**Hand-over note: visit to a technical college's robotics lab**

They want one servo-driven humanoid robot upper body: torso, camera head and two arms with gripping hands, on its own pedestal. It will stand on a bench at open days and in classes. One unit, no repeat expected this year.

What they asked for:
- Visitors must see the works of every joint.
- Each hand picks up things 6 to 20 mm across and up to 20 g, and holds them 130 mm from the shoulder joint, for minutes at a time.
- Waist: turn 40° and lean 10° each way. Head: turn 70° each way, look up 40°.
- Arms: raise 80° sideways and 90° forward, swing 40° in and out, bend the elbow 90°, turn the hand 70° each way.
- 3 kg at most, since one person carries it. No taller than 400 mm when parked in its cupboard. The pedestal's foot stays within 250 x 250 mm.
- Dry indoor use at room temperature.
- A stop switch kills all drives. Nothing moves again until the host computer says so, and the arms mustn't crash down.
- Students must be able to change any motor with hand tools.

It must fit what they have:
- a 6 V, 40 A bench supply with an XT60 lead; draw 132 W at most
- a host computer on a four-pin GX12 serial lead
- their vision board, 54 x 47 x 1.6 mm, camera 12 mm in front, 6 V and 0.2 A, logic-level serial.

Price aim: €3,500 delivered.

We are a small prototype shop with a lathe, a milling machine, filament and resin printers, a router, a laser cutter, a press brake and a welding bench. Outside suppliers do castings, mouldings, powder printing, coating, anodising and circuit boards.

# The design

**What each joint has to hold**

The movements come to two axes in the waist, two in the head and six in each arm (shoulder yaw, roll and pitch, elbow, wrist twist, grip): sixteen in all. Poses are held for minutes, so I allow a servo only a third of its stall torque in steady use.

I estimate 0.30 kg for what hangs from the shoulder's roll axis, plus 20 g in the hand. With the arm straight, its centre lies about 70 mm down and 40 mm out, 81 mm from the axis. The roll servo then holds 0.32 x 9.81 x 0.081 = 0.25 N m at worst. A 1 N m servo gives 0.33 steadily. The others, from estimated masses:

- shoulder pitch, arm forward: 0.205 x 9.81 x 0.079 = 0.16 N m, against 0.33
- shoulder yaw, torso leaning 15°: 0.32 x 9.81 x 0.105 x sin 15° = 0.09, against 0.33
- elbow: 0.165 x 9.81 x 0.041 = 0.07, against 0.13
- wrist: 0.07 x 9.81 x 0.015 = 0.01, against 0.10
- head tilt: 0.05 x 9.81 x 0.025 = 0.01, against 0.07; head pan needs less
- waist roll: 1.1 x 9.81 x 0.08 x sin 15° = 0.22, plus about 0.3 with one arm out and the other turned in. That makes 0.5, against 0.67 from a 2 N m servo.

The waist yaw carries no weight. Two outstretched arms have 0.64 x 0.14² = 0.013 kg m² of inertia, which 0.67 N m turns briskly.

Separate gearmotors, encoders and drives for sixteen axes would eat the price. Hobby servos have gearmotor, potentiometer and drive in one case, so I take ten of standard size, four minis and two micros.

**Seeing the works**

Printed shells would hide the joints, and folded metal brackets would cover much of them. Flat clear plates, laser-cut and joined by tabs, need no tooling for one robot. Acrylic cuts with a clear edge and cements well; polycarbonate is tougher but browns under the laser. I use 3 mm acrylic for most plates. It is brittle, so an arm has to be knock-tested, and plates that crack must become PET. Where countersunk screws or heat-set inserts would crack acrylic, in the cage floors and the 8 mm pitch mounts, I use PET.

The torso is a cemented box, 41 mm deep inside, of shield, shelf, web and back plate. Both arms held forward put about 10 N on the neck plate, 41 mm above the root of the 20 mm wide neck. If the rear neck takes it all, 3 mm sheet sees 6 x 410 / (20 x 3²) = 14 MPa, more than I want in acrylic under a held load. A 4 mm spine cemented behind makes it 7 mm thick and brings that to 2.5 MPa.

**An arm held at both ends**

An arm hung on the servo disc alone would load the output's short bearing with the whole tilting moment, about 0.19 N m with the arm forward. So roll, pitch and elbow each get a fork, 55.5 mm inside, with the disc on one side and a 625 bearing on the other. About 50 mm apart, they carry that moment with 4 N each. An aluminium plate under the servo takes the bearing's sleeve.

The first shoulder axis is vertical. If pitch came first, the chest servo would carry the whole arm; as yaw, it feels weight only when the torso leans. Each chest servo turns a cage, whose roof runs in a 623 bearing in the neck plate.

The inner arm plate has to pass the roll disc's boss when the arm goes up. With the pitch disc 16.5 mm outboard of the roll axis, 1.3 mm remains at 100°. At 108° the plate would meet the beam of the front shoulder plate.

In the hand, three hooked 4 mm fingers close against the cheeks' edges. Fingers straight on a servo would stall it on every object. A bought servo saver, a ball link and a bell crank turn 45° of servo into 125° of finger. On average that gives 0.1 x 45/125 / 0.018 = 2 N at the object; 20 g needs 0.35 N.

**Turning and leaning on a light box**

The torso could sit straight on the yaw servo's disc, but then 0.5 N m of overturning would go into the servo. Instead a spindle runs in two 6805 bearings with middles 11 mm apart, which take 45 N each, and the servo only turns it. A closed housing would hide them, so it has a window 20 mm wide and 12 mm high on the left and the right, milled before the seats are bored. Each bares 5 mm of the lower bearing, 3 mm of the upper one and the spindle between them. For the lean, the back plate and spine are clamped between the roll servo's disc and a steel axle in two 685 bearings. Wide lug holes let both waist servos find their place on the shaft before they are tightened. Rubber pads stop the lean at 18°.

The waist block is milled from phenolic laminate, which takes threads at about half aluminium's weight. The jaw needs no threads, and laminate would hide the roll bearings in it, so it is milled from clear polycarbonate and polished. Shafts, housing and spacers are turned from bar.

The pedestal's cover and tray have about 0.108 m² of 2 mm sheet: 0.58 kg in aluminium, 1.7 kg in steel, which would bring the robot to 3.8 kg. Thinner steel wouldn't hold the countersunk screws under the turntable. So they are aluminium, laser-cut, folded and powder coated. Metal side panels would hide the yaw drive, so these are clear 2 mm polycarbonate, cut on the router. The feet stand 66 mm either side of the middle: 2.7 x 9.81 x 0.066 = 1.75 N m resists the 0.5 N m.

**Leads, supply and stopping**

All sixteen servos stalled take 21.4 A, and the logic, camera and relay coil about 0.5 A: 131 W at 6 V. The controller in the box has a 25 A fuse, a 30 A relay and a current shunt for each servo; when one stays stalled, the relay drops and cuts them all.

The arms' leads hang in free loops, since ties on the links would tug at the joints. They enter the cover through two 19 mm grommets, with a clip behind each. I estimate the grip lead's longest way at 322 mm and leave 50 mm over.

The stop switch drops the relay, and only a host command closes it again. The relay's back contact shorts the dead servo rail through 0.47 ohm, so the motors brake the falling arms.

**Putting it together**

The yaw drive goes into the cover, then the tray with the controller; turntable, block and torso follow, then head and arms. Leads are plugged in next, through the open sides, then tied and clipped, and the side panels go on last. For a chest servo, the neck plate slides out after its two rear screws, the shim and the two pivot screws.

**Against the brief**

The model doesn't yet have two things that this list calls for before release: a table to pick things up from, and a view of the yaw drive from above.

- One unit: met; nothing needs a mould or die.
- Works visible: met for head, arms and waist roll. For the yaw drive it is met for visitors who stoop to the box's height and look in past the leads, from the side and about 35° to the rear. The cover's edge is then 57 / cos 35° = 70 mm from the housing and 8 mm above the middle of its window, so they may look down by 6° at most. For standing visitors it is missed: the cover needs clear windows beside the housing, or the college must say whether stooping will do. Whether the box stays stiff enough and jaw and housing hold their bearings true has to be tested.
- 20 g, 6 to 20 mm, 130 mm out: the grip point is 150 mm from the roll axis, so reach is met. Grip force, and servo heat in long poses, are to be tested: a firm grip takes the servo's whole steady rating, and shoulder roll and waist roll take about three quarters of theirs. Picking things up off the bench is missed: the roll axis is 232 mm up and the arm reaches 185 mm, so things must be raised or handed over. Before release a small table for them must be worked out, clear of the box and within the hands' reach. It would stand where the arms swing, so its place, its height, what holds it and the controller's limits round it have to be settled together, and the fingers may have to change to pick things off a flat top. Picking up from it and arms sinking onto it after a stop then have to be tested.
- Waist 45° and 15°, head 80° and 50° up: met, but while a hand is near or below the level of the box's top, the waist must stay upright and within 10° of straight. The head looks only 20° down, so it sees the hands only when they are held out.
- Arm 95° sideways, 100° forward, 45° in and 70° out, elbow 110°, hand 80°: met one by one, not in every combination. With the shoulder turned 30°, the arm rises only 70° sideways.
- Mass: met, 2.7 kg estimated: 2.53 kg of pieces, and 0.15 kg for the leads and the parts on the controller.
- Height: met, about 340 mm with the camera looking up.
- Foot: met, 172 x 224 mm over the rear sockets. Slack leads hang outside it.
- Dry indoor use: met; nothing is sealed.
- Supply: not shown. 131 W is within 1% of the limit and rests on nominal stall currents, which have to be measured; if they add up to more, the controller must cap the total. The XT60, GX12 and vision board connections are met, but a series diode takes some of the camera's 6 V. If it doesn't run on the rest, a MOSFET must replace the diode.
- Stop: met, the switch breaks the relay coil's circuit. No self-restart also rests on the controller's program, and is to be tested with it. I estimate that the arms sink at 170°/s at most; to be tested.
- Motor changes: to be tested. Every servo is held by screws, but a new one needs its lead lengthened and a plug crimped on. A shoulder roll servo also needs one lug trimmed off, and the leads of waist roll, torso and head a new cable tie.
- Price: served by hobby servos, laser-cut sheet and no tooling, but €3,500 isn't shown until parts, outside work, hours and delivery are costed.

Some weak spots stay open. There are no holding brakes, limit switches or outside encoders, so software alone keeps arms, torso and box apart. Its limits must be proved on the robot; a joint where they fail needs a stop like the waist's. A hanging arm would come 11 mm inside the box's edge, so the controller must hold it out. After a stop it doesn't know where the arms lie, and wakes them in a set order, shoulder rolls first. Whether that frees a hand that sank against the box, or beside or under the new table, has to be tested.

design.py (build123d, millimetres) builds the pieces and their assembly, and ends with product, the parts list, where each made piece names the folder of its shop programs. Its other words: bodies: what moves as one, the first standing still; joins: how the copies of a body hold; joints: a tree, each at 0 in the pose drawn; stops: copies that meet at the end of a range; loops: pins that close a linkage; cables: drawn only; order: each copy with the way it comes from, and how far; show: about six seconds of the product at work; yearly: how many are made in a year; spec: the ratings, loads, sizes and flows of such a product; drives: what moves each axis; tools: tool points with their payload. Part 1 of 4:

FILE: design.py
"""A humanoid upper body of clear plates and sixteen hobby servos, on its pedestal."""

import math
from collections import namedtuple

from build123d import *


# ---------------------------------------------------------------- pose, degrees
WAIST_YAW, HEAD_PAN, HEAD_TILT = 6, 8, 20
Pose = namedtuple("Pose", "yaw roll pitch elbow wrist")
POSES = {"right": Pose(51, 5, 38, 49, 7), "left": Pose(36, 6, 36, 82, 12)}

# ---------------------------------------------------------------- stock and holes
THIN_SHEET, SHEET, MID_SHEET, THICK_SHEET, MOUNT_SHEET = 2, 3, 4, 6, 8
PLAY = 0.2  # of a tab in its slot
WINDOW_PLAY, WINDOW_R = 0.4, 1.5  # of a servo in its window, and the window's corners
FLOAT_HOLE, FLOAT_PLAY = 4.4, 1  # lug holes and window of a waist servo, which finds its place on the shaft before its screws are tightened
LEAD_NOTCH = (1.3, 5)  # lets a servo's lead, 4 wide, through its window
CLEAR = {2: 2.2, 2.5: 2.7, 3: 3.2, 4: 4.5}  # clearance holes
PITCH = {2: 0.4, 2.5: 0.45, 3: 0.5, 4: 0.7}  # ISO metric coarse
LEAD_IN = 0.3
PRESS, GLUE_GAP = 0.01, 0.05  # on the diameter of a bearing seat: pressed in metal, bonded in plastics
SINK = {2.5: 5.6, 3: 6.7}  # for ISO 10642 heads
NUTS = {2: (4, 1.6, 2.2), 3: (5.5, 2.4, 4), 4: (7, 3.2, 5)}  # ISO 10511, with a nylon ring: across flats, hexagon's height, whole height
WASHERS = {2: (2.2, 5, 0.3), 3: (3.2, 7, 0.5), 4: (4.3, 9, 0.8)}  # ISO 7089: bore, outside, thickness
WASHER = WASHERS[3][2]
INSERT_D, INSERT_L, CLINCH_HOLE = 4, 6, 4.2  # M3 heat-set insert and self-clinching nut
ROD_TAP, SPACER_TAP, PIN_TAP = 8.5, 10.5, 6.5  # depth of blind threads

# ---------------------------------------------------------------- servos: the lugs' underside is z = 0, the output is the z axis
Servo = namedtuple("Servo", "length width lugs lug_t pitch across lug_screw up down axis collar collar_h spline teeth screw face disc disc_t circle disc_screw")
STANDARD = Servo(40.4, 20, 53.4, 2.5, 48, 10, 3, 10, 26.7, 10.2, 13, 1.6, 5.9, 25, 3, 16.6, 24, 2.5, 17, 2.5)  # standard size, 48 x 10 lug holes
MINI = Servo(29.8, 12, 40, 2, 35.5, 0, 2, 6.5, 20, 6, 10, 3.5, 4.8, 21, 2, 15, 20, 2, 14, 2)
MICRO = Servo(27, 12, 36.5, 2, 32, 0, 2, 5, 16, 6, 9, 1.2, 4.8, 21, 2, 10, 18, 2, 13, 2)
DISC_FLOOR, HORN_WALL, HORN_GAP = 1.2, 1.4, 0.5  # over the spline's end, round it, and from the servo's collar
CASE_SCREW_IN, CASE_SCREW_SUNK, CASE_THREAD = 2.6, 1.6, (-4, 7)  # the case screws pass the bottom and the middle shell, and bite in the gear cover
CASE_BLEND, DISC_RING = 1, (12.5, 0.6, 0.3)  # round a case's bottom; the ring in a standard disc's face: across, wide, deep
LEAD_UP = 3.5  # the lead leaves this far above the case's bottom

# ---------------------------------------------------------------- bearings: bore, outside, width, inner ring's outside
B623, B625, B685, B6805 = (3, 10, 4, 5.2), (5, 16, 5, 8.5), (5, 11, 5, 6.9), (25, 37, 7, 28.8)

# ---------------------------------------------------------------- torso: z = 0 on the shelf, x = y = 0 on the waist's yaw axis
TORSO_HALF, TORSO_GAP = 54.5, 41
SHIELD_TOP, SHIELD_KNEE, SHIELD_APEX = 7, -31, -73
NECK_HALF, BAR_HALF, BAR_LOW, BAR_TOP, HUMP_X, HUMP_TOP = 10, 49, 44.5, 52.5, 39, 57.5
NECK_PLATE_Z = 46.5
SHOULDER_X = 37.5
TORSO_TABS = [(-SHOULDER_X, 10), (0, 12), (SHOULDER_X, 10)]  # middle, width
SPARE_HOLES = [(0, 19), (0, -18), *[(s * x, z) for s in (-1, 1) for x, z in ((50.5, -18), (44.5, -30), (14.5, -52.5))]]
WAIST_Z, WAIST_HOLE = -59.5, 8
BOSS = 13  # radius of a plate round a disc or hub
SPINE_HALF = 25
WEB_LOW, WEB_NOTCH, WEB_TAB = -45, (11, -14), (-33, 10)  # the notch passes the nut strip; the tab's middle and height
NUT_STRIP = (13.5, 17)  # between the chest servos' cases
NECK_SCREWS, NUT_IN, T_SLOT_L = (-19, 19), 5, 12  # hold the neck plate from behind, with nuts in T-slots
NECK_REAR = TORSO_GAP / 2 - THIN_SHEET  # a shim fills the gap behind the neck plate

# ---------------------------------------------------------------- neck and head
PAN_Y = 6
NECK_INSIDE, NECK_DEEP, NECK_TAB = 35, 24, 10
TILT_Y, TILT_Z = -3, 31  # from the pan disc
HEAD_HALF = NECK_INSIDE / 2 - MICRO.lug_t + MICRO.face  # inside the cheeks
VISION_W, VISION_H, PCB, VISION_FRONT, BOARD_SLOT = 54, 47, 1.6, 25.4, 2
CHEEK_FRONT, CHEEK_HALF, CHEEK_APEX = 28, 25.5, 20.5
CAMERA_W, CAMERA_H, CAMERA_UP, CAMERA_OFF = 38, 28, 4, 12
LENS_HOLDER, LENS_D, LENS_LONG, LENS_UP = 16, 14, 14.5, -1.5
HEADER_PITCH = 2.54

# ---------------------------------------------------------------- shoulder: x outward from the yaw axis
ROLL_X, ROLL_Z = 23.5, 29.7
CAGE_REAR = (STANDARD.lug_t + STANDARD.down - SHEET) / 2  # inside the walls
CAGE_FRONT = -CAGE_REAR
ROLL_LUGS = CAGE_FRONT + STANDARD.lug_t
ROLL_FACE = ROLL_LUGS - STANDARD.face
CAGE_BACK, CAGE_ARM, CAGE_LOW = -15, 11, 13.3
CAGE_TOP = ROLL_Z + STANDARD.width / 2 + PLAY / 2
FLOOR_TAB, ROOF_TAB = (2, 8), (-11, 4)  # middle, width
SPAN = 55.5  # inside every fork: from a disc to the idler bearing's far face
SPACER_D, SPACER_L = 6.5, STANDARD.down - SHEET
SLIM_D, SLIM_L = 4.5, SPACER_L - 2 * WASHER  # either side of the elbow servo's lead, between washers
HUB_D, HUB_L, HUB_PILOT, HUB_LIP = 24, 5.5, 19, 14
SLEEVE_L, SLEEVE_COLLAR = SPAN - STANDARD.face - STANDARD.down - MID_SHEET, 8
PIVOT_L, PIVOT_SPIGOT, PIVOT_FLANGE, PIVOT_FLANGE_T = NECK_PLATE_Z - CAGE_TOP - SHEET, 7, 10, 1.5
TILT_SLEEVE_L = 4

# ---------------------------------------------------------------- fork and upper arm: from the roll axis
PITCH_FACE, PITCH_DROP = 16.5, 21.5  # the raised inner arm plate passes outboard of the front shoulder plate's boss and the roll servo's corners
MOUNT_X = PITCH_FACE + STANDARD.face + MOUNT_SHEET / 2
MOUNT_LOW, MOUNT_HIGH, MOUNT_SCREWS = -13.5, 17.5, (0, 13)  # from the pitch servo's middle
MOUNT_HOLES = (INSERT_L + 2.5, INSERT_L + 1)  # their depths: the lower ones run through into the window
LEG_W, LEG_LOW, BEAM_LOW = 11, -33, -1
TIE_AT, TIE_D = (23, 6.5), 4
UPPER_ARM, ARM_SPACER_AT = 51, 27.5

# ---------------------------------------------------------------- forearm: from the elbow axis, -z toward the hand
ELBOW_SKEW = -13  # of the elbow servo against the forearm
ELBOW_LUGS = PITCH_FACE + SPAN - STANDARD.face
FOREARM_MID = ELBOW_LUGS - STANDARD.down / 2 - SHEET / 2
FOREARM_RAIL, FOREARM_HEEL, FOREARM_BELLY, FOREARM_END = 14.2, 18.3, 26, -50
WRIST_Y, WRIST_LUGS = 14, -38
SERVO_PLATE_L, SERVO_PLATE_W, SERVO_PLATE_END = 43, 19, 17

# ---------------------------------------------------------------- hand: from the wrist disc, +x is the back of the hand
HAND_GAP = SPACER_L
PALM_X, PALM_TAB = (-15, 10.5), (-2, 10)
CHEEK_X, CHEEK_END = (-17.5, 14.5), -33
GRIP_LUGS, GRIP_Z = 5.6, -15
KNUCKLE, HAND_TIE = (-5, -29), (8.5, -28.5)
FINGER_LONG, FINGER_PITCH, FINGER_TRAVEL = 29, 6.8, 125
GRIP_AT = (-22.5, -25)  # the middle of a 12 mm rod between the hooked fingers and the cheeks
PIN_D, KNUCKLE_BORE = 4, 4.1
FINGER_GAP = FINGER_PITCH - MID_SHEET
KNUCKLE_PLAY = 1  # three fingers of extruded sheet take up 0.6 of it at most
BUSH_L = (HAND_GAP - 2 * FINGER_PITCH - MID_SHEET - KNUCKLE_PLAY) / 2
# Servo arm, ball link, bell crank on the hand's tie, and a coupler to the screw that gangs the fingers: 45 degrees of the servo close them
CRANK_R, LINK_L, LINK_ROD, COUPLER_L = 16, 24, 12, 16
LEVER_BACK, LEVER_DOWN, LEVER_ANGLE, LEVER_HUB, LEVER_BOSS = 11, 13, 75, 4.4, 3  # the bell crank's arms
LEVER_SLEEVE_D, LEVER_COLLAR, LEVER_SLEEVE_L = 6, 7, HAND_GAP - 2 * PLAY
GANG_R, GANG_ANGLE = 7.5, -50  # from the knuckle
SAVER_D, SAVER_TOP, SAVER_FLANGE, SAVER_GIVE = 12, 17, 0.7, 30  # stock servo saver, whose sprung arm gives way by that angle at most
BALL_D, BALL_NECK, BALL_DROP, BALL_TAP = 4.8, 2.8, 3.6, 5  # stock M2 ball nut
EYE_D, EYE_W, SHANK_D, SHANK_END, SHANK_TAP, SWIVEL = 7.5, 3, 4, 11, 6.5, 15  # stock nylon link for it

# ---------------------------------------------------------------- waist, in the torso's frame
DECK_Z = -92
BLOCK_HALF, BLOCK_TOP, JAW_Y, BLOCK_Y = 23, -52, (-3, 19.5), (24.5, 80)
BLOCK_STEP = 3  # down to its rear part
BLOCK_RIGHT, BLOCK_WALL, BLOCK_FLOOR, BLOCK_RIB, POCKET_R = 44, 3, -74.5, 8, 3.5
TABLE_GAP = 1  # over the pedestal: no wire gets under it
TABLE_Z, TABLE_NOSE, TABLE_CIRCLE, TABLE_PILOT = DECK_Z + TABLE_GAP, 36, 19, 11
NOSE_TIE_D, NOSE_TIE_AT = 4.6, (20, -30)  # two ties, drawn tight on 9 and 10 wires (4.7 and 5 across when loose), hold the torso's leads to the turntable
STRAP, TIE_HEAD, TIE_HOLE, TIE_EYE_T = (3.6, 1.2), (6.4, 8.8, 4.6), 4.4, 1.8  # stock cable tie with a screw eye
TIE_UP, TIE_REACH = (NOSE_TIE_D + STRAP[1] + TIE_HEAD[0]) / 2, NOSE_TIE_D / 2 + TIE_HEAD[2] + TIE_HOLE  # its bundle, from the eye's seat and from the screw
BLOCK_LOW = TABLE_Z + THICK_SHEET
JAW_SCREWS, JAW_SINK = [(-17, 6), (17, 6)], (8, 8.5)
JAW_POCKET, JAW_RELIEF, JAW_SEAT, JAW_CLEAR = (26, 4.5), (22, 3), 19.5, (9, 20.5)
WAIST_STOP, PAD_D, PAD_L, PAD_ALONG, DOWEL_D, DOWEL_L = 18, 8, 4, 15, 4, 12  # at this lean the back plate's edge lands on a rubber pad
BLOCK_SCREWS = [(x, y) for x in (-15.5, 36) for y in (52, 74)]  # beside the servo, where a driver reaches them
WAIST_LUGS = TORSO_GAP / 2 + SHEET + MID_SHEET + STANDARD.face
RIB_REAR = WAIST_LUGS - STANDARD.lug_t
AXLE_FLANGE, AXLE_SHOULDER, AXLE_SHOULDER_D, AXLE_PILOT, AXLE_JOURNAL = 2.5, 3, 6.8, 0.5, 15
AXLE_BORE = 2.5  # passes the 2 mm key for the roll servo's centre screw
BEARING_GAP, BEARING_SPACER_BORE = 4.5, 9  # between the two 685 bearings
HOUSING_D, HOUSING_L, HOUSING_SPIGOT, HOUSING_LIP, HOUSING_CIRCLE, HOUSING_EDGE = 58, 16, 42, 34, 50, 0.5
HOUSING_WINDOW, HOUSING_WINDOW_R = (20, 12), 3  # width and height of the openings left and right, between the screws
SPINDLE_COLLAR, SPINDLE_BORE, SPINDLE_LEAD_IN, POST_D = 28.5, 7, 1, 8

# ---------------------------------------------------------------- pedestal: z = 0 on the floor
BOX_W, BOX_D, BOX_Y = 172, 197, -6  # of its top
FRONT_LEAN = 10  # the front wall stands out toward its foot
BOX_H, FOOT_H = 110, 3
PANEL, BEND_R, SIDE_IN, RAIL, PANEL_HOLE = 2, 3, 6, 10, 3.4
SIDE_X = BOX_W / 2 - SIDE_IN
RAIL_Y, RAIL_Z = BOX_D / 2 - PANEL - BEND_R - RAIL / 2, BOX_H - PANEL - RAIL / 2
RAIL_SCREW_X = 55
TRAY_FLANGE, TRAY_SCREW_X, TRAY_SCREW_UP = 20, 55, 13  # along the flanges, from the tray's underside
SIDE_TABS, SIDE_TAB_W, COAT_PLAY = (-70, 50), 20, 0.4  # the side panels stand in slots of the tray
GROMMET_X, GROMMET_Y, GROMMET_HOLE, GROMMET_BORE, GROMMET_RIM = 55, -42, 25, 19, 31  # ahead of the ground that the waist block sweeps
GROMMETS = [(side * GROMMET_X, GROMMET_Y) for side in (-1, 1)]
CLIP_D, CLIP_Y, CLIP_REACH = 7, -8, 8  # a clip under the cover behind each grommet squeezes 24 or 25 wires, 7.4 across when loose; from its bore to its screw
FEET = [(x, y) for x in (-66, 66) for y in (-100, 85)]
STOP_AT, POWER_AT, HOST_AT = (0, 80), (40, 80), (-40, 80)  # in the rear wall, seen from behind
POWER_WINDOW, POWER_FLANGE, POWER_SCREWS, POWER_DEEP = (19, 12), (34, 16, 2.5), 25, 13.5  # XT60E-M panel plug
XT60, XT60_PITCH, XT60_HOLE, XT60_MATED = (15.7, 8.2, 16), 7.2, 4.5, 24  # AMASS XT60
BOARD_W, BOARD_D, BOARD_HOLE_IN, BOARD_AT, STANDOFF = 120, 140, 4.5, (0, -8), 10
BOARD_HOLES = [(sx * (BOARD_W / 2 - BOARD_HOLE_IN), sy * (BOARD_D / 2 - BOARD_HOLE_IN)) for sx in (-1, 1) for sy in (-1, 1)]
CHANNEL_X, CHANNEL_Y, CHANNEL_PITCH = 46, -57, 11  # two columns of eight servo headers
CHANNELS = [(side * CHANNEL_X, CHANNEL_Y + k * CHANNEL_PITCH) for side in (-1, 1) for k in range(8)]
CAMERA_PORT, HOST_PORT, SUPPLY_PORT, STOP_PORT = (14, 20), (28, 20), (-40, 58), (45, 55)
FUSE_AT, FUSE_PEG = (-18, 58), 2.4  # blade fuse holder
HEADER_BASE, HEADER_HOLE, PLUG_H = 3.2, 1.2, 13  # Molex KK 254 headers and housings
HOUSING_LOW = BOX_H - PANEL - HOUSING_L
YAW_LUGS = HOUSING_LOW - THIN_SHEET - STANDARD.face
YAW_MOUNT_LOW = YAW_LUGS + STANDARD.lug_t
POST_L = HOUSING_LOW - YAW_MOUNT_LOW - MID_SHEET

BASE = (Align.CENTER, Align.CENTER, Align.MIN)
HANG = (Align.CENTER, Align.CENTER, Align.MAX)


# ================================================================ sketch helpers
def turned(x, y, angle):
    a = math.radians(angle)
    return x * math.cos(a) - y * math.sin(a), x * math.sin(a) + y * math.cos(a)


def ring(circle, count=4, start=0, about=(0, 0)):
    """Evenly spaced points on a pitch circle."""
    return [(about[0] + x, about[1] + y) for x, y in (turned(circle / 2, 0, start + 360 * k / count) for k in range(count))]


def apex(a, from_a, b, from_b):
    """The point at those distances from a and b, to the left of the line from a to b."""
    span = math.dist(a, b)
    swing = math.acos((from_a ** 2 + span ** 2 - from_b ** 2) / (2 * from_a * span))
    x, y = turned(from_a, 0, math.degrees(math.atan2(b[1] - a[1], b[0] - a[0]) + swing))
    return a[0] + x, a[1] + y


def outline(*corners):
    """A closed outline through corners (x, y) or (x, y, radius)."""
    with BuildSketch(mode=Mode.PRIVATE) as shape:
        Polygon(*[c[:2] for c in corners], align=None)
        for x, y, radius in (c for c in corners if len(c) == 3):
            fillet(shape.vertices().sort_by_distance((x, y, 0))[0], radius)
    return shape.sketch


def holes(d, points):
    with Locations(*points):
        Circle(d / 2, mode=Mode.SUBTRACT)


def patch(x0, x1, y0, y1, mode=Mode.ADD):
    with Locations(((x0 + x1) / 2, (y0 + y1) / 2)):
        Rectangle(abs(x1 - x0), abs(y1 - y0), mode=mode)


def slot(x, y, w, h):
    """The slot for a tab of w by h."""
    with Locations((x, y)):
        Rectangle(w + PLAY, h + PLAY, mode=Mode.SUBTRACT)


def middle(s):
    """Of a servo's case, from its output."""
    return s.axis - s.length / 2


def lug_holes(s, at=(0, 0), angle=0):
    """Of a servo whose output stands at that point: the far holes, then the near ones."""
    across = (-s.across / 2, s.across / 2) if s.across else (0,)
    return [(at[0] + x, at[1] + y) for x, y in (turned(middle(s) + way * s.pitch / 2, v, angle) for way in (-1, 1) for v in across)]


def case_screws(s):
    return [(middle(s) + sx * (s.length / 2 - CASE_SCREW_IN), sy * (s.width / 2 - CASE_SCREW_IN)) for sx in (-1, 1) for sy in (-1, 1)]


def servo_window(s, at=(0, 0), angle=0):
    """With a notch for the lead, which goes through folded flat on the case. Under a small servo the notch runs on into the lug's hole."""
    x, y = turned(middle(s), 0, angle)
    deep, wide = LEAD_NOTCH
    with Locations(Location((at[0] + x, at[1] + y, 0), angle)):
        RectangleRounded(s.length + WINDOW_PLAY, s.width + WINDOW_PLAY, WINDOW_R, mode=Mode.SUBTRACT)
        Rectangle((s.length + WINDOW_PLAY) / 2 + deep, wide, align=(Align.MIN, Align.CENTER), mode=Mode.SUBTRACT)
        if not s.across:
            Rectangle(s.pitch / 2, CLEAR[s.lug_screw], align=(Align.MIN, Align.CENTER), mode=Mode.SUBTRACT)
    holes(CLEAR[s.lug_screw], lug_holes(s, at, angle))


def disc_holes(s, count, start=0, at=(0, 0), hole=None):
    """For the screws of a servo disc, and the head of its centre screw."""
    holes(2 * s.screw + 1, [at])
    holes(hole or CLEAR[s.disc_screw], ring(s.circle, count, start, at))


def serration(s, play=0):
    return [turned(s.spline / 2 + play - 0.3 * (k % 2), 0, 180 * k / s.teeth) for k in range(2 * s.teeth)]


def revolved(profile):
    """A turned piece from its half section (radius, z)."""
    with BuildPart() as piece:
        with BuildSketch(Plane.XZ):
            Polygon(*profile, align=None)
        revolve(axis=Axis.Z)
    return piece.part


# ================================================================ torso plates (all flat pieces lie about z = 0)
def torso_plate(rear):
    half = [(TORSO_HALF, SHIELD_KNEE, 16), (TORSO_HALF, SHIELD_TOP, 5), (NECK_HALF, SHIELD_TOP, 5), (NECK_HALF, BAR_LOW, 5),
            (BAR_HALF, BAR_LOW, 1.5), (BAR_HALF, BAR_TOP, 2), (HUMP_X, HUMP_TOP, 4), (HUMP_X - 6, BAR_TOP, 2)]
    with BuildPart() as plate:
        with BuildSketch():
            add(outline((0, SHIELD_APEX, 11), *half, *[(-x, z, r) for x, z, r in half[::-1]]))
            if rear:
                with Locations((0, WAIST_Z)):
                    Circle(BOSS)
                holes(CLEAR[STANDARD.disc_screw], ring(STANDARD.circle, about=(0, WAIST_Z)))
                holes(CLEAR[3], [(x, NECK_PLATE_Z + SHEET / 2) for x in NECK_SCREWS])
                slot(0, WEB_TAB[0], MID_SHEET, WEB_TAB[1])
            for x, wide in TORSO_TABS:
                slot(x, -SHEET / 2, wide, SHEET)
                if not rear:
                    slot(x, NECK_PLATE_Z + SHEET / 2, wide, SHEET)
            holes(3, SPARE_HOLES)
            holes(WAIST_HOLE, [(0, WAIST_Z)])
        extrude(amount=SHEET / 2, both=True)
    return plate.part


def make_chest_shield():
    return torso_plate(False)


def make_back_plate():
    return torso_plate(True)


def make_spine():  # cemented behind the back plate, it carries the arms' lean from the neck plate and the web down to the waist
    r = STANDARD.disc / 2
    half = [(r, WAIST_Z), (SPINE_HALF, SHIELD_TOP, 5), (NECK_HALF, SHIELD_TOP, 5), (NECK_HALF, BAR_LOW, 5), (SPINE_HALF, BAR_LOW, 2), (SPINE_HALF, BAR_TOP, 2)]
    with BuildPart() as spine:
        with BuildSketch():
            add(outline(*half, *[(-x, *rest) for x, *rest in half[::-1]]))
            with Locations((0, WAIST_Z)):
                Circle(r)
            holes(WAIST_HOLE, [(0, WAIST_Z)])
            holes(CLEAR[STANDARD.disc_screw], ring(STANDARD.circle, about=(0, WAIST_Z)))
            holes(CLEAR[3], [(x, NECK_PLATE_Z + SHEET / 2) for x in NECK_SCREWS])
        extrude(amount=MID_SHEET / 2, both=True)
    return spine.part


def make_chest_web():  # between the chest servos, it ties shield and shelf to the back plate and the spine
    half, (notch, notch_low), (tab, high) = TORSO_GAP / 2, WEB_NOTCH, WEB_TAB
    with BuildPart() as web:
        with BuildSketch():
            add(outline((-half, WEB_LOW), (half, WEB_LOW), (half, -SHEET), (notch, -SHEET), (notch, notch_low, 5), (-notch, notch_low, 5), (-notch, -SHEET), (-half, -SHEET)))
            patch(half, half + SHEET - PLAY, tab - high / 2, tab + high / 2)
        extrude(amount=MID_SHEET / 2, both=True)
    return web.part


def make_shelf():
    with BuildPart() as shelf:
        with BuildSketch():
            Rectangle(2 * TORSO_HALF + 1, TORSO_GAP)
            for x, wide in TORSO_TABS:
                with Locations((x, 0)):
                    Rectangle(wide, TORSO_GAP + 2 * SHEET)
            servo_window(STANDARD, (SHOULDER_X, 0))
            servo_window(STANDARD, (-SHOULDER_X, 0), 180)
        extrude(amount=SHEET / 2, both=True)
    return shelf.part


STRIP_HOLES = [(side * x, y) for side in (-1, 1) for x, y in lug_holes(STANDARD, (SHOULDER_X, 0))[:2]]


def make_nut_strip():  # bonded under the shelf, it takes the chest servos' four inner screws, where no spanner reaches
    with BuildPart() as strip:
        with BuildSketch():
            RectangleRounded(*NUT_STRIP, 2)
            holes(STANDARD.lug_screw, STRIP_HOLES)
        extrude(amount=MID_SHEET / 2, both=True)
    return strip.part


def make_neck_plate():
    front, (flats, _, high) = -TORSO_GAP / 2, NUTS[3]
    with BuildPart() as plate:
        with BuildSketch():
            patch(-BAR_HALF, BAR_HALF, front, NECK_REAR)
            for x, wide in TORSO_TABS:  # shorter than the shim is thick
                patch(x - wide / 2, x + wide / 2, front - THIN_SHEET + 2 * PLAY, front)
            servo_window(MICRO, (0, PAN_Y), 90)
            holes(B623[1] + GLUE_GAP, [(-SHOULDER_X, 0), (SHOULDER_X, 0)])  # seats of the 623 bearings
            for x in NECK_SCREWS:
                patch(x - CLEAR[3] / 2, x + CLEAR[3] / 2, NECK_REAR - T_SLOT_L, NECK_REAR, Mode.SUBTRACT)
                slot(x, NECK_REAR - NUT_IN - (high + PLAY) / 2, flats, high)
        extrude(amount=SHEET / 2, both=True)
    return plate.part


def make_neck_shim():
    with BuildPart() as shim:
        with BuildSketch():
            RectangleRounded(2 * SPINE_HALF, BAR_TOP - BAR_LOW, 2)
            holes(CLEAR[3], [(x, 0) for x in NECK_SCREWS])
        extrude(amount=THIN_SHEET / 2, both=True)
    return shim.part


# ================================================================ neck and head
def make_neck_base():
    with BuildPart() as base:
        with BuildSketch():
            with Locations((0, TILT_Y)):
                Rectangle(NECK_INSIDE + 2 * SHEET, NECK_DEEP)
            for side in (-1, 1):
                slot(side * (NECK_INSIDE + SHEET + PLAY) / 2, TILT_Y, SHEET, NECK_TAB)
            disc_holes(MICRO, 2)
        extrude(amount=SHEET / 2, both=True)
    return base.part


def upright_blank():
    """From the tilt axis."""
    half, foot = NECK_DEEP / 2, SHEET - TILT_Z
    add(outline((-half, foot), (half, foot), (half, BOSS, half - 1), (-half, BOSS, half - 1)))
    patch(-NECK_TAB / 2, NECK_TAB / 2, -TILT_Z, foot)


def make_servo_upright():
    with BuildPart() as upright:
        with BuildSketch():
            upright_blank()
            servo_window(MICRO, angle=90)
        extrude(amount=SHEET / 2, both=True)
    return upright.part


def make_pivot_upright():
    with BuildPart() as upright:
        with BuildSketch():
            upright_blank()
            holes(CLEAR[3], [(0, 0)])
        extrude(amount=SHEET / 2, both=True)
    return upright.part


def head_cheek_blank():
    add(outline((-CHEEK_FRONT, -CHEEK_HALF, 2.5), (-23, -CHEEK_HALF, 3), (CHEEK_APEX, 1, 11), (-19, CHEEK_HALF, 5), (-CHEEK_FRONT, CHEEK_HALF, 2.5)))
    slot(BOARD_SLOT / 2 - VISION_FRONT, 0, BOARD_SLOT, VISION_H)  # takes the vision board's edge


def make_servo_cheek():
    with BuildPart() as cheek:
        with BuildSketch():
            head_cheek_blank()
            disc_holes(MICRO, 2, 90)
        extrude(amount=SHEET / 2, both=True)
    return cheek.part


def make_pivot_cheek():
    with BuildPart() as cheek:
        with BuildSketch():
            head_cheek_blank()
            holes(B623[1] + GLUE_GAP, [(0, 0)])  # seat of the 623 bearing
        extrude(amount=SHEET / 2, both=True)
    return cheek.part


# ================================================================ shoulder
ROLL_SCREWS = lug_holes(STANDARD, (ROLL_X, ROLL_Z))[:2]


def make_cage_floor():
    x, wide = FLOOR_TAB
    with BuildPart() as floor:
        with BuildSketch():
            add(outline((CAGE_BACK, CAGE_FRONT), (BOSS, CAGE_FRONT, 2), (BOSS, CAGE_REAR, 2), (CAGE_BACK, CAGE_REAR)))
            patch(x - wide / 2, x + wide / 2, CAGE_FRONT - SHEET, CAGE_REAR + SHEET)
            disc_holes(STANDARD, 4, 45)
        extrude(amount=SHEET / 2, both=True)
        with Locations(*[(x, y, SHEET / 2) for x, y in ring(STANDARD.circle, start=45)]):  # the roll servo lies over the heads
            CounterSinkHole(CLEAR[2.5] / 2, SINK[2.5] / 2, counter_sink_angle=90)
    return floor.part


def make_cage_wall():
    servo_end, floor_top = ROLL_X + STANDARD.axis - STANDARD.length - PLAY, STANDARD.face + SHEET
    x, wide = ROOF_TAB
    with BuildPart() as wall:
        with BuildSketch():
            add(outline((CAGE_BACK, CAGE_LOW, 2), (CAGE_ARM, CAGE_LOW, 2), (CAGE_ARM, floor_top, 1), (servo_end, floor_top), (servo_end, CAGE_TOP), (CAGE_BACK, CAGE_TOP)))
            patch(x - wide / 2, x + wide / 2, CAGE_TOP, CAGE_TOP + SHEET)
            slot(FLOOR_TAB[0], floor_top - SHEET / 2, FLOOR_TAB[1], SHEET)
            holes(CLEAR[3], ROLL_SCREWS)
        extrude(amount=SHEET / 2, both=True)
    return wall.part


def make_cage_roof():
    front, rear, back = CAGE_FRONT - SHEET, CAGE_REAR + SHEET, CAGE_BACK - 1
    with BuildPart() as roof:
        with BuildSketch():
            add(outline((back, front, 1), (CAGE_ARM, front, 6), (CAGE_ARM, rear, 6), (back, rear, 1)))
            for y in (front + SHEET / 2, rear - SHEET / 2):
                slot(ROOF_TAB[0], y, ROOF_TAB[1], SHEET)
            holes(PIVOT_SPIGOT + PLAY, [(0, 0)])
        extrude(amount=SHEET / 2, both=True)
    return roof.part


LEG_SCREWS = [(MOUNT_X, z - PITCH_DROP) for z in MOUNT_SCREWS]


def shoulder_plate_blank():
    inner, outer = MOUNT_X - LEG_W / 2, MOUNT_X + LEG_W / 2
    add(outline((0, BEAM_LOW), (inner, BEAM_LOW, 3), (inner, LEG_LOW, 3), (outer, LEG_LOW, 3), (outer, BOSS, 10), (0, BOSS)))
    Circle(BOSS)
    holes(CLEAR[3], LEG_SCREWS)
    holes(CLEAR[2.5], [TIE_AT])


def make_front_shoulder_plate():
    with BuildPart() as plate:
        with BuildSketch():
            shoulder_plate_blank()
            disc_holes(STANDARD, 4)
        extrude(amount=SHEET / 2, both=True)
    return plate.part


def make_rear_shoulder_plate():
    with BuildPart() as plate:
        with BuildSketch():
            shoulder_plate_blank()
            holes(HUB_PILOT + PLAY, [(0, 0)])
        extrude(amount=SHEET / 2, both=True)
    return plate.part


def make_pitch_mount():
    with BuildPart() as mount:
        with BuildSketch():
            patch(-SPAN / 2, SPAN / 2, MOUNT_LOW, MOUNT_HIGH)
            servo_window(STANDARD, (-middle(STANDARD), 0))
        extrude(amount=MOUNT_SHEET / 2, both=True)
        for side in (-1, 1):  # for M3 inserts in both edges
            for y, deep in zip(MOUNT_SCREWS, MOUNT_HOLES):
                with Locations(Plane((side * SPAN / 2, y, 0), z_dir=(side, 0, 0))):
                    Cylinder(INSERT_D / 2, deep, align=HANG, mode=Mode.SUBTRACT)
    return mount.part


def make_pivot_plate():
    with BuildPart() as plate:
        with BuildSketch():
            with Locations((middle(STANDARD), 0)):
                RectangleRounded(STANDARD.length, STANDARD.width, 1.5)
            holes(CLEAR[2], case_screws(STANDARD))
            holes(3, [(0, 0)])
        extrude(amount=MID_SHEET / 2, both=True)
    return plate.part


# ================================================================ arm
def upper_arm_plate(disc_at, hub_at):
    with BuildPart() as plate:
        with BuildSketch():
            with Locations((UPPER_ARM / 2, 0)):
                SlotCenterToCenter(UPPER_ARM, 2 * BOSS)
            disc_holes(STANDARD, 2, 90, (disc_at, 0))
            holes(HUB_PILOT + PLAY, [(hub_at, 0)])
            holes(CLEAR[3], [(ARM_SPACER_AT, 0)])
        extrude(amount=SHEET / 2, both=True)
    return plate.part


def make_inner_arm_plate():
    return upper_arm_plate(0, UPPER_ARM)


def make_outer_arm_plate():
    return upper_arm_plate(UPPER_ARM, 0)


def mini_servo_way(lugs, across, angle):
    """The opening in a side plate for a mini servo that lies across it, and the slot for the plate under its lugs. The servo lifts out at the open end."""
    with Locations(Location((*turned(lugs, across, angle), 0), angle)):
        with Locations((-MINI.down - PLAY, 0)):
            Rectangle(2 * MINI.down, MINI.width + WINDOW_PLAY, align=(Align.MIN, Align.CENTER), mode=Mode.SUBTRACT)
        slot(-SHEET / 2, 0, SHEET, SERVO_PLATE_END)


def make_forearm_plate():
    with BuildPart() as plate:
        with BuildSketch():
            add(outline((*turned(-FOREARM_RAIL, FOREARM_HEEL, ELBOW_SKEW), 10), (*turned(-FOREARM_RAIL, -37, ELBOW_SKEW), 10), (-5, FOREARM_END, 10),
                        (FOREARM_BELLY, FOREARM_END, 4), (FOREARM_BELLY, -20, 60), (*turned(FOREARM_RAIL, FOREARM_HEEL, ELBOW_SKEW), 10)))
            servo_window(STANDARD, angle=90 + ELBOW_SKEW)
            mini_servo_way(-WRIST_LUGS, WRIST_Y, -90)
        extrude(amount=SHEET / 2, both=True)
    return plate.part


def make_servo_plate():
    with BuildPart() as plate:
        with BuildSketch():
            RectangleRounded(SERVO_PLATE_L, SERVO_PLATE_END, 3)
            Rectangle(HAND_GAP, SERVO_PLATE_W)  # shoulders between the side plates
            servo_window(MINI, (-middle(MINI), 0))
        extrude(amount=SHEET / 2, both=True)
    return plate.part


def make_palm_plate():
    x, wide = PALM_TAB
    with BuildPart() as plate:
        with BuildSketch():
            patch(*PALM_X, -HAND_GAP / 2, HAND_GAP / 2)
            with Locations((x, 0)):
                Rectangle(wide, HAND_GAP + 2 * SHEET)
            disc_holes(MINI, 2, 90)
        extrude(amount=SHEET / 2, both=True)
    return plate.part


def make_hand_cheek():
    palm, back = CHEEK_X
    with BuildPart() as cheek:
        with BuildSketch():
            add(outline((palm, CHEEK_END, 14), (back, CHEEK_END, 9), (back, 0, 2), (palm, 0, 2)))
            slot(PALM_TAB[0], -SHEET / 2, PALM_TAB[1], SHEET)
            mini_servo_way(GRIP_LUGS, GRIP_Z, 0)
            holes(CLEAR[2], [KNUCKLE, HAND_TIE])
        extrude(amount=SHEET / 2, both=True)
    return cheek.part


GANG_HOLE = turned(GANG_R, 0, GANG_ANGLE)
LEVER_BALL_HOLE = turned(LEVER_BACK, 0, LEVER_ANGLE)


def make_finger():  # hooked, so that its inner face comes to lie along the cheeks' edges
    """From the knuckle."""
    with BuildPart() as finger:
        with BuildSketch():
            add(outline((-4.5, 4.5, 4.4), (-4.5, -3.5, 4), (7.5, -17, 7), (-6.5, -FINGER_LONG + 2.5, 2), (-3, -FINGER_LONG - 1.5, 2), (14.5, -20, 10), (9, -3.5, 8), (3.5, 4.5, 4.4)))
            holes(KNUCKLE_BORE, [(0, 0)])
            holes(CLEAR[2], [GANG_HOLE])
        extrude(amount=MID_SHEET / 2, both=True)
    return finger.part


def make_bell_crank():  # from the hand's tie, with the coupler's arm along x
    with BuildPart() as crank:
        with BuildSketch():
            Circle(LEVER_HUB)
            for length, angle in ((LEVER_DOWN, 0), (LEVER_BACK, LEVER_ANGLE)):
                with Locations(turned(length / 2, 0, angle)):
                    SlotCenterToCenter(length, 2 * LEVER_BOSS, rotation=angle)
            holes(LEVER_SLEEVE_D, [(0, 0)])
            holes(CLEAR[2], [(LEVER_DOWN, 0), LEVER_BALL_HOLE])
        extrude(amount=MID_SHEET / 2, both=True)
    return crank.part


def make_finger_coupler():  # its waist passes the knuckle pin
    ends = [(0, 0), (COUPLER_L, 0)]
    with BuildPart() as coupler:
        with BuildSketch():
            patch(0, COUPLER_L, -PIN_D / 2, PIN_D / 2)
            with Locations(*ends):
                Circle(KNUCKLE_BORE / 2 + 1.5)
            holes(KNUCKLE_BORE, ends)
        extrude(amount=THIN_SHEET / 2, both=True)
    return coupler.part


# ================================================================ turned pieces
def tube_profile(d, bore, length, edge=LEAD_IN):
    r, b = d / 2, bore / 2
    return [(b, 0), (r - edge, 0), (r, edge), (r, length - edge), (r - edge, length), (b, length)]


def tapped_rod(d, length, thread, deep, edge=LEAD_IN):
    """A spacer with a blind thread in each end."""
    with BuildPart() as rod:
        Cylinder(d / 2, length, align=BASE)
        chamfer(rod.edges().filter_by(GeomType.CIRCLE), edge)
        with Locations((0, 0, 0), (0, 0, length - deep)):
            Cylinder(thread / 2, deep, align=BASE, mode=Mode.SUBTRACT)
    return rod.part


def make_lug_spacer():
    return tapped_rod(SPACER_D, SPACER_L, 3, SPACER_TAP)


def make_slim_spacer():
    return tapped_rod(SLIM_D, SLIM_L, 3, SPACER_TAP, PIN_EDGE)


def make_arm_spacer():
    return tapped_rod(SPACER_D, SPAN, 3, ROD_TAP)


def make_tie_rod():
    return tapped_rod(TIE_D, SPAN, 2.5, ROD_TAP)


def make_bearing_hub():
    """z = 0 on the plate's inner face; the 625 bearing is bonded in against the lip."""
    r, seat, pilot, lip, e = HUB_D / 2, (B625[1] + GLUE_GAP) / 2, HUB_PILOT / 2, HUB_LIP / 2, LEAD_IN
    return revolved([(lip, -SHEET), (pilot - e, -SHEET), (pilot, e - SHEET), (pilot, 0), (r, 0), (r, HUB_L - e), (r - e, HUB_L),
                     (seat + e, HUB_L), (seat, HUB_L - e), (seat, 0), (lip, 0)])


def make_pivot_sleeve():
    """z = 0 at the 625 bearing's outer face; the journal ends short of it, so that the screw clamps the inner ring."""
    b, journal, collar, e = CLEAR[3] / 2, (B625[0] - PRESS) / 2, SLEEVE_COLLAR / 2, LEAD_IN
    return revolved([(b, PLAY), (journal - e, PLAY), (journal, PLAY + e), (journal, B625[2]), (collar, B625[2]), (collar, SLEEVE_L - e), (collar - e, SLEEVE_L), (b, SLEEVE_L)])


SMALL_D, SMALL_EDGE, PIN_EDGE = 5, 0.2, 0.1


def make_yaw_pivot():  # z = 0 on the cage's roof, in which it is bonded; M3 through it clamps the 623 bearing's inner ring
    spigot, flange, post, low, e = PIVOT_SPIGOT / 2, PIVOT_FLANGE / 2, SMALL_D / 2, PLAY - SHEET, SMALL_EDGE
    return revolved([(3 / 2, low), (spigot - e, low), (spigot, low + e), (spigot, 0), (flange, 0), (flange, PIVOT_FLANGE_T), (post, PIVOT_FLANGE_T), (post, PIVOT_L), (3 / 2, PIVOT_L)])


def make_tilt_sleeve():
    return revolved(tube_profile(SMALL_D, CLEAR[3], TILT_SLEEVE_L, SMALL_EDGE))


def make_finger_spacer():  # the coupler turns on two of them
    return revolved(tube_profile(PIN_D, CLEAR[2], FINGER_GAP, PIN_EDGE))


LEVER_SEAT = (LEVER_SLEEVE_L + MID_SHEET) / 2


def make_crank_sleeve():  # pressed through the bell crank up to its collar, it turns on the hand's tie
    b, seat, collar, e = KNUCKLE_BORE / 2, LEVER_SLEEVE_D / 2 + PRESS, LEVER_COLLAR / 2, LEAD_IN
    return revolved([(b, 0), (seat - e, 0), (seat, e), (seat, LEVER_SEAT), (collar, LEVER_SEAT), (collar, LEVER_SLEEVE_L - e), (collar - e, LEVER_SLEEVE_L), (b, LEVER_SLEEVE_L)])


def make_knuckle_bush():
    return revolved(tube_profile(SPACER_D, KNUCKLE_BORE, BUSH_L, SMALL_EDGE))


def make_hand_pin():
    return tapped_rod(PIN_D, HAND_GAP, 2, PIN_TAP, PIN_EDGE)


# ================================================================ waist
def make_waist_axle():
    """z = 0 on the back plate; the journal, g6, slides in the two 685 bearings, and the flange is tapped for the disc's screws."""
    r, journal, shoulder, pilot, e = STANDARD.disc / 2, (B685[0] - PRESS) / 2, AXLE_SHOULDER_D / 2, (WAIST_HOLE - PLAY) / 2, LEAD_IN
    seat = AXLE_FLANGE + AXLE_SHOULDER
    end, b = seat + AXLE_JOURNAL, AXLE_BORE / 2
    with BuildPart() as axle:
        with BuildSketch(Plane.XZ):
            Polygon((b, -AXLE_PILOT), (pilot, -AXLE_PILOT), (pilot, 0), (r, 0), (r, AXLE_FLANGE - e), (r - e, AXLE_FLANGE), (shoulder, AXLE_FLANGE),
                    (shoulder, seat), (journal, seat), (journal, end - e), (journal - e, end), (b, end), align=None)
        revolve(axis=Axis.Z)
        with Locations(*ring(STANDARD.circle)):
            Hole(STANDARD.disc_screw / 2)
    return axle.part


def make_bearing_spacer():
    return revolved(tube_profile(B685[1], BEARING_SPACER_BORE, BEARING_GAP, PIN_EDGE))


def make_stop_pad():
    return make_ring(DOWEL_D, PAD_D, PAD_L)


SHIELD_SLOPE = math.degrees(math.atan2(SHIELD_KNEE - SHIELD_APEX, TORSO_HALF))
PAD_X, PAD_DROP = turned(PAD_ALONG, (SHIELD_APEX - WAIST_Z) * math.cos(math.radians(SHIELD_SLOPE)) - PAD_D / 2, SHIELD_SLOPE - WAIST_STOP)
PADS, DOWEL_HOLE = [(side * PAD_X, WAIST_Z + PAD_DROP) for side in (-1, 1)], (DOWEL_D + 2 * GLUE_GAP, DOWEL_L - PAD_L)


def make_waist_jaw():
    front, rear = JAW_Y
    with BuildPart() as jaw:
        with BuildSketch(Plane.XY.offset(BLOCK_LOW)):
            patch(-BLOCK_HALF, BLOCK_HALF, front, rear)
        extrude(amount=BLOCK_TOP - BLOCK_LOW)
        for d, deep in (JAW_POCKET, (B685[1] + GLUE_GAP, JAW_SEAT), JAW_CLEAR):  # room for the axle's flange, the bearing seat, a relief
            with BuildSketch(Plane.XZ.offset(-rear)):
                with Locations((0, WAIST_Z)):
                    Circle(d / 2)
            extrude(amount=deep, mode=Mode.SUBTRACT)
        with BuildSketch(Plane.XZ.offset(-rear)):  # the stops' dowels are bonded in
            with Locations(*PADS):
                Circle(DOWEL_HOLE[0] / 2)
        extrude(amount=DOWEL_HOLE[1], mode=Mode.SUBTRACT)
        with Locations((0, (front + rear) / 2, BLOCK_LOW)):  # clears the turntable's screws
            Box(JAW_RELIEF[0], rear - front, JAW_RELIEF[1], align=BASE, mode=Mode.SUBTRACT)
        with Locations(*[(x, y, BLOCK_TOP) for x, y in JAW_SCREWS]):
            CounterBoreHole(CLEAR[4] / 2, JAW_SINK[0] / 2, JAW_SINK[1])
    return jaw.part


WAIST_LUG_HOLES = lug_holes(STANDARD, (0, WAIST_Z), 180)
BLOCK_POCKETS = [(BLOCK_WALL - BLOCK_HALF, BLOCK_RIGHT - BLOCK_WALL, BLOCK_Y[0] - 2 * POCKET_R, RIB_REAR - BLOCK_RIB),  # x0, x1, y0, y1
                 (BLOCK_WALL - BLOCK_HALF, BLOCK_RIGHT - BLOCK_WALL, RIB_REAR, BLOCK_Y[1] + 2 * POCKET_R),
                 (-STANDARD.axis - FLOAT_PLAY / 2, STANDARD.length - STANDARD.axis + FLOAT_PLAY / 2, RIB_REAR - BLOCK_RIB - 2 * POCKET_R, RIB_REAR + 2 * POCKET_R)]


def make_waist_block():
    with BuildPart() as block:
        with BuildSketch(Plane.XY.offset(BLOCK_LOW)):
            patch(-BLOCK_HALF, BLOCK_RIGHT, *BLOCK_Y)
        extrude(amount=BLOCK_TOP - BLOCK_LOW)
        with BuildSketch(Plane.XY.offset(BLOCK_FLOOR)):  # the roll servo's room
            for x0, x1, y0, y1 in BLOCK_POCKETS:
                with Locations(((x0 + x1) / 2, (y0 + y1) / 2)):
                    RectangleRounded(x1 - x0, y1 - y0, POCKET_R)
        extrude(amount=BLOCK_TOP - BLOCK_FLOOR, mode=Mode.SUBTRACT)
        with BuildSketch(Plane.XY.offset(BLOCK_TOP)):
            patch(-BLOCK_HALF, BLOCK_RIGHT, RIB_REAR, BLOCK_Y[1])
        extrude(amount=-BLOCK_STEP, mode=Mode.SUBTRACT)
        with BuildSketch(Plane.XZ.offset(-RIB_REAR)):  # M3 for its lugs, reached through the open rear
            with Locations(*WAIST_LUG_HOLES):
                Circle(3 / 2)
        extrude(amount=BLOCK_RIB, mode=Mode.SUBTRACT)
        with Locations(*[(x, y, BLOCK_FLOOR) for x, y in BLOCK_SCREWS]):
            Hole(CLEAR[4] / 2)
    return block.part


NOSE_TIE_SCREWS = [(side * (NOSE_TIE_AT[0] - TIE_REACH), NOSE_TIE_AT[1]) for side in (-1, 1)]


def make_turntable():
    with BuildPart() as table:
        with BuildSketch():
            add(outline((-BLOCK_HALF, -TABLE_NOSE, 3), (BLOCK_HALF, -TABLE_NOSE, 3), (BLOCK_HALF, BLOCK_Y[0] - 12, 6), (BLOCK_RIGHT, BLOCK_Y[0], 3),
                        (BLOCK_RIGHT, BLOCK_Y[1], 2), (-BLOCK_HALF, BLOCK_Y[1], 2)))
            holes(TABLE_PILOT + PLAY, [(0, 0)])
            holes(CLEAR[3], ring(TABLE_CIRCLE, start=45))
            holes(4, JAW_SCREWS + BLOCK_SCREWS + NOSE_TIE_SCREWS)
            with Locations(((BLOCK_RIGHT - BLOCK_HALF) / 2, 51)):
                RectangleRounded(38, 36, 6, mode=Mode.SUBTRACT)
        extrude(amount=THICK_SHEET / 2, both=True)
    return table.part

SPINDLE_SEAT, SPINDLE_PILOT, SPINDLE_TAP = HOUSING_L + PANEL, 2, 8
SPINDLE_L = SPINDLE_SEAT + TABLE_GAP


def make_yaw_spindle():  # z = 0 on its washer; a 6805 bearing sits against the collar, and another against the washer
    b, journal, collar, pilot, e = SPINDLE_BORE / 2, (B6805[0] + PRESS) / 2, SPINDLE_COLLAR / 2, TABLE_PILOT / 2, LEAD_IN
    top = SPINDLE_L + SPINDLE_PILOT
    with BuildPart() as spindle:
        with BuildSketch(Plane.XZ):
            Polygon((b, 0), (journal - SPINDLE_LEAD_IN, 0), (journal, SPINDLE_LEAD_IN), (journal, SPINDLE_SEAT), (collar, SPINDLE_SEAT), (collar, SPINDLE_L), (pilot, SPINDLE_L),
                    (pilot, top - e), (pilot - e, top), (b, top), align=None)
        revolve(axis=Axis.Z)
        with Locations(*ring(STANDARD.circle)):
            Cylinder(STANDARD.disc_screw / 2, SPINDLE_TAP, align=BASE, mode=Mode.SUBTRACT)
        with Locations(*[(x, y, SPINDLE_L) for x, y in ring(TABLE_CIRCLE, start=45)]):
            Cylinder(3 / 2, SPINDLE_TAP, align=HANG, mode=Mode.SUBTRACT)
    return spindle.part


def make_spindle_washer():
    with BuildPart() as washer:
        with BuildSketch():
            Circle(SPINDLE_COLLAR / 2)
            disc_holes(STANDARD, 4)
        extrude(amount=THIN_SHEET / 2, both=True)
    return washer.part


HOUSING_SCREWS = ring(HOUSING_CIRCLE, start=45)


def make_yaw_housing():  # a seat on each side of the lip, a spigot for the cover, and M3 right through
    r, spigot, seat, lip, e = HOUSING_D / 2, HOUSING_SPIGOT / 2, (B6805[1] - PRESS) / 2, HOUSING_LIP / 2, HOUSING_EDGE
    top, deep = SPINDLE_SEAT, B6805[2]
    with BuildPart() as housing:
        with BuildSketch(Plane.XZ):
            Polygon((seat + e, 0), (r - e, 0), (r, e), (r, HOUSING_L), (spigot, HOUSING_L), (spigot, top - e), (spigot - e, top), (seat + e, top), (seat, top - e),
                    (seat, top - deep), (lip, top - deep), (lip, deep), (seat, deep), (seat, e), align=None)
        revolve(axis=Axis.Z)
        with Locations(*HOUSING_SCREWS):
            Hole(3 / 2)
        with BuildSketch(Plane.YZ):  # they show the bearings and the spindle through the side panels
            with Locations((0, HOUSING_L / 2)):
                RectangleRounded(*HOUSING_WINDOW, HOUSING_WINDOW_R)
        extrude(amount=HOUSING_D, both=True, mode=Mode.SUBTRACT)
    return housing.part


def make_yaw_post():
    return revolved(tube_profile(POST_D, CLEAR[3], POST_L))


def make_yaw_mount():  # the servo comes from below
    with BuildPart() as mount:
        with BuildSketch():
            add(outline((-40, -12, 4), (-23, -23, 5), (23, -23, 5), (23, 23, 5), (-23, 23, 5), (-40, 12, 4)))
            with Locations((middle(STANDARD), 0)):
                RectangleRounded(STANDARD.length + FLOAT_PLAY, STANDARD.width + FLOAT_PLAY, WINDOW_R, mode=Mode.SUBTRACT)
            holes(STANDARD.lug_screw, lug_holes(STANDARD))
            holes(CLEAR[3], HOUSING_SCREWS)
        extrude(amount=MID_SHEET / 2, both=True)
    return mount.part


# ================================================================ pedestal
COVER_SCREWS = [(x, BOX_Y + y) for y in (-RAIL_Y, RAIL_Y) for x in (-RAIL_SCREW_X, RAIL_SCREW_X)]
CLIP_SCREWS = [(side * (GROMMET_X + CLIP_D / 2 + CLIP_REACH), CLIP_Y) for side in (-1, 1)]
COVER_HOLES = [(HOUSING_SPIGOT + COAT_PLAY, [(0, 0)]), (GROMMET_HOLE, GROMMETS), (PANEL_HOLE, COVER_SCREWS), (CLEAR[4], CLIP_SCREWS)]
STANDOFFS = [(BOARD_AT[0] + x, BOARD_AT[1] + y) for x, y in BOARD_HOLES]
SIDE_SCREWS = [(BOX_Y + y, RAIL_Z) for y in (-RAIL_Y, RAIL_Y)]
BOX_REAR, TRAY_FLOOR, SIDE_GAP = BOX_Y + BOX_D / 2, FOOT_H + PANEL, 0.5
REAR_WALL = Plane((0, BOX_REAR, 0), x_dir=(-1, 0, 0), z_dir=(0, 1, 0))
POWER_HOLES = [(POWER_AT[0] + side * POWER_SCREWS / 2, POWER_AT[1]) for side in (-1, 1)]
TRAY_SCREWS = [(-TRAY_SCREW_X, TRAY_SCREW_UP), (TRAY_SCREW_X, TRAY_SCREW_UP)]


def front_wall(z, inward=0):
    """The y of the leaning front wall at that height, or of a plane that far inside it."""
    lean = math.radians(FRONT_LEAN)
    return BOX_Y - BOX_D / 2 - (BOX_H - z) * math.tan(lean) + inward / math.cos(lean)


# the tray's flanges, on the faces that lie against the cover: y = 0 at the tray's underside, z outward
FLANGES = [Plane((0, front_wall(FOOT_H, PANEL), FOOT_H), x_dir=(1, 0, 0), z_dir=(0, *turned(-1, 0, -FRONT_LEAN))), Plane((0, BOX_REAR - PANEL, FOOT_H), x_dir=(-1, 0, 0), z_dir=(0, 1, 0))]


def rear_openings():  # seen from behind: 23 mm round rocker switch, GX12 socket, XT60E-M plug
    with BuildSketch(mode=Mode.PRIVATE) as openings:
        for d, points in ((23, [STOP_AT]), (12.2, [HOST_AT]), (PANEL_HOLE, POWER_HOLES)):
            with Locations(*points):
                Circle(d / 2)
        with Locations(POWER_AT):
            RectangleRounded(*POWER_WINDOW, 1)
    return openings.sketch


def make_pedestal_cover():
    rear, low, r, under = BOX_REAR, FOOT_H, BEND_R + PANEL, BOX_H - PANEL
    heel = low - PANEL * math.sin(math.radians(FRONT_LEAN))
    with BuildPart() as cover:
        with BuildSketch(Plane.YZ):
            add(outline((front_wall(low), low), (front_wall(heel, PANEL), heel), (front_wall(under, PANEL), under, BEND_R), (rear - PANEL, under, BEND_R),
                        (rear - PANEL, low), (rear, low), (rear, BOX_H, r), (front_wall(BOX_H), BOX_H, r)))
        extrude(amount=BOX_W / 2, both=True)
        with BuildSketch(Plane.XY.offset(BOX_H)):
            for d, points in COVER_HOLES:
                with Locations(*points):
                    Circle(d / 2)
        extrude(amount=-PANEL, mode=Mode.SUBTRACT)
        with Locations(*[(x, y, BOX_H) for x, y in HOUSING_SCREWS]):  # under the turntable
            CounterSinkHole(PANEL_HOLE / 2, SINK[3] / 2, PANEL, counter_sink_angle=90)
        with BuildSketch(REAR_WALL):
            add(rear_openings())
        extrude(amount=-PANEL, mode=Mode.SUBTRACT)
        for flange in FLANGES:
            with BuildSketch(flange):
                with Locations(*TRAY_SCREWS):
                    Circle(PANEL_HOLE / 2)
            extrude(amount=PANEL, mode=Mode.SUBTRACT)
    return cover.part


SIDE_SLOTS = [(side * (SIDE_X - PANEL / 2), y) for side in (-1, 1) for y in SIDE_TABS]


def tray_openings():
    with BuildSketch(mode=Mode.PRIVATE) as openings:
        with Locations(*STANDOFFS):
            Circle(PANEL_HOLE / 2)
        with Locations(*SIDE_SLOTS):
            Rectangle(PANEL + PLAY + COAT_PLAY, SIDE_TAB_W + PLAY + COAT_PLAY)
    return openings.sketch


def make_pedestal_tray():
    r, rear = BEND_R + PANEL, BOX_REAR - PANEL
    lip, inner_lip = [tuple(FLANGES[0].from_local_coords((0, TRAY_FLANGE, z)))[1:] for z in (0, -PANEL)]
    with BuildPart() as tray:
        with BuildSketch(Plane.YZ):
            add(outline(lip, (front_wall(FOOT_H, PANEL), FOOT_H, r), (rear, FOOT_H, r), (rear, FOOT_H + TRAY_FLANGE), (rear - PANEL, FOOT_H + TRAY_FLANGE),
                        (rear - PANEL, TRAY_FLOOR, BEND_R), (front_wall(TRAY_FLOOR, 2 * PANEL), TRAY_FLOOR, BEND_R), inner_lip))
        extrude(amount=BOX_W / 2, both=True)
        with BuildSketch(Plane.XY.offset(FOOT_H)):
            add(tray_openings())
        extrude(amount=PANEL, mode=Mode.SUBTRACT)
        for flange in FLANGES:  # for self-clinching nuts
            with BuildSketch(flange):
                with Locations(*TRAY_SCREWS):
                    Circle(CLINCH_HOLE / 2)
            extrude(amount=-PANEL, mode=Mode.SUBTRACT)
    return tray.part


def make_side_panel():
    """It comes off after two screws, for the fuse, the plugs and the clips. Its lower edge stands on the tray."""
    top, step, near, far = BOX_H - PANEL - SIDE_GAP, FOOT_H + TRAY_FLANGE + 1, PANEL + SIDE_GAP, 2 * PANEL + SIDE_GAP
    with BuildPart() as panel:
        with BuildSketch():
            add(outline((front_wall(TRAY_FLOOR, far), TRAY_FLOOR, 4), (BOX_REAR - far, TRAY_FLOOR, 4), (BOX_REAR - far, step), (BOX_REAR - near, step), (BOX_REAR - near, top, 4),
                        (front_wall(top, near), top, 4), (front_wall(step, near), step), (front_wall(step, far), step)))
            for y in SIDE_TABS:
                patch(y - SIDE_TAB_W / 2, y + SIDE_TAB_W / 2, FOOT_H, TRAY_FLOOR)
            holes(PANEL_HOLE, SIDE_SCREWS)
        extrude(amount=PANEL / 2, both=True)
    return panel.part


RAIL_L = 2 * (SIDE_X - PANEL)


def make_pedestal_rail():
    with BuildPart() as rail:
        Box(RAIL_L, RAIL, RAIL)
        with Locations((-RAIL_SCREW_X, 0, 0), (RAIL_SCREW_X, 0, 0)):
            Hole(3 / 2)
        with Locations(*[Location((side * (RAIL_L - ROD_TAP) / 2, 0, 0), (0, 90, 0)) for side in (-1, 1)]):
            Cylinder(3 / 2, ROD_TAP, mode=Mode.SUBTRACT)
    return rail.part


def header_pins(ways, at=(0, 0), pitch=HEADER_PITCH):
    return [(at[0] + (k - (ways - 1) / 2) * pitch, at[1]) for k in range(ways)]


def make_controller_board():
    with BuildPart() as board:
        with BuildSketch():
            Rectangle(BOARD_W, BOARD_D)
            holes(CLEAR[3], BOARD_HOLES)
            holes(HEADER_HOLE, [pin for at in CHANNELS for pin in header_pins(3, at)] + header_pins(4, CAMERA_PORT) + header_pins(4, HOST_PORT) + header_pins(2, STOP_PORT))
            holes(XT60_HOLE, header_pins(2, SUPPLY_PORT, XT60_PITCH))
            holes(FUSE_PEG, [FUSE_AT])
        extrude(amount=PCB)
    return board.part
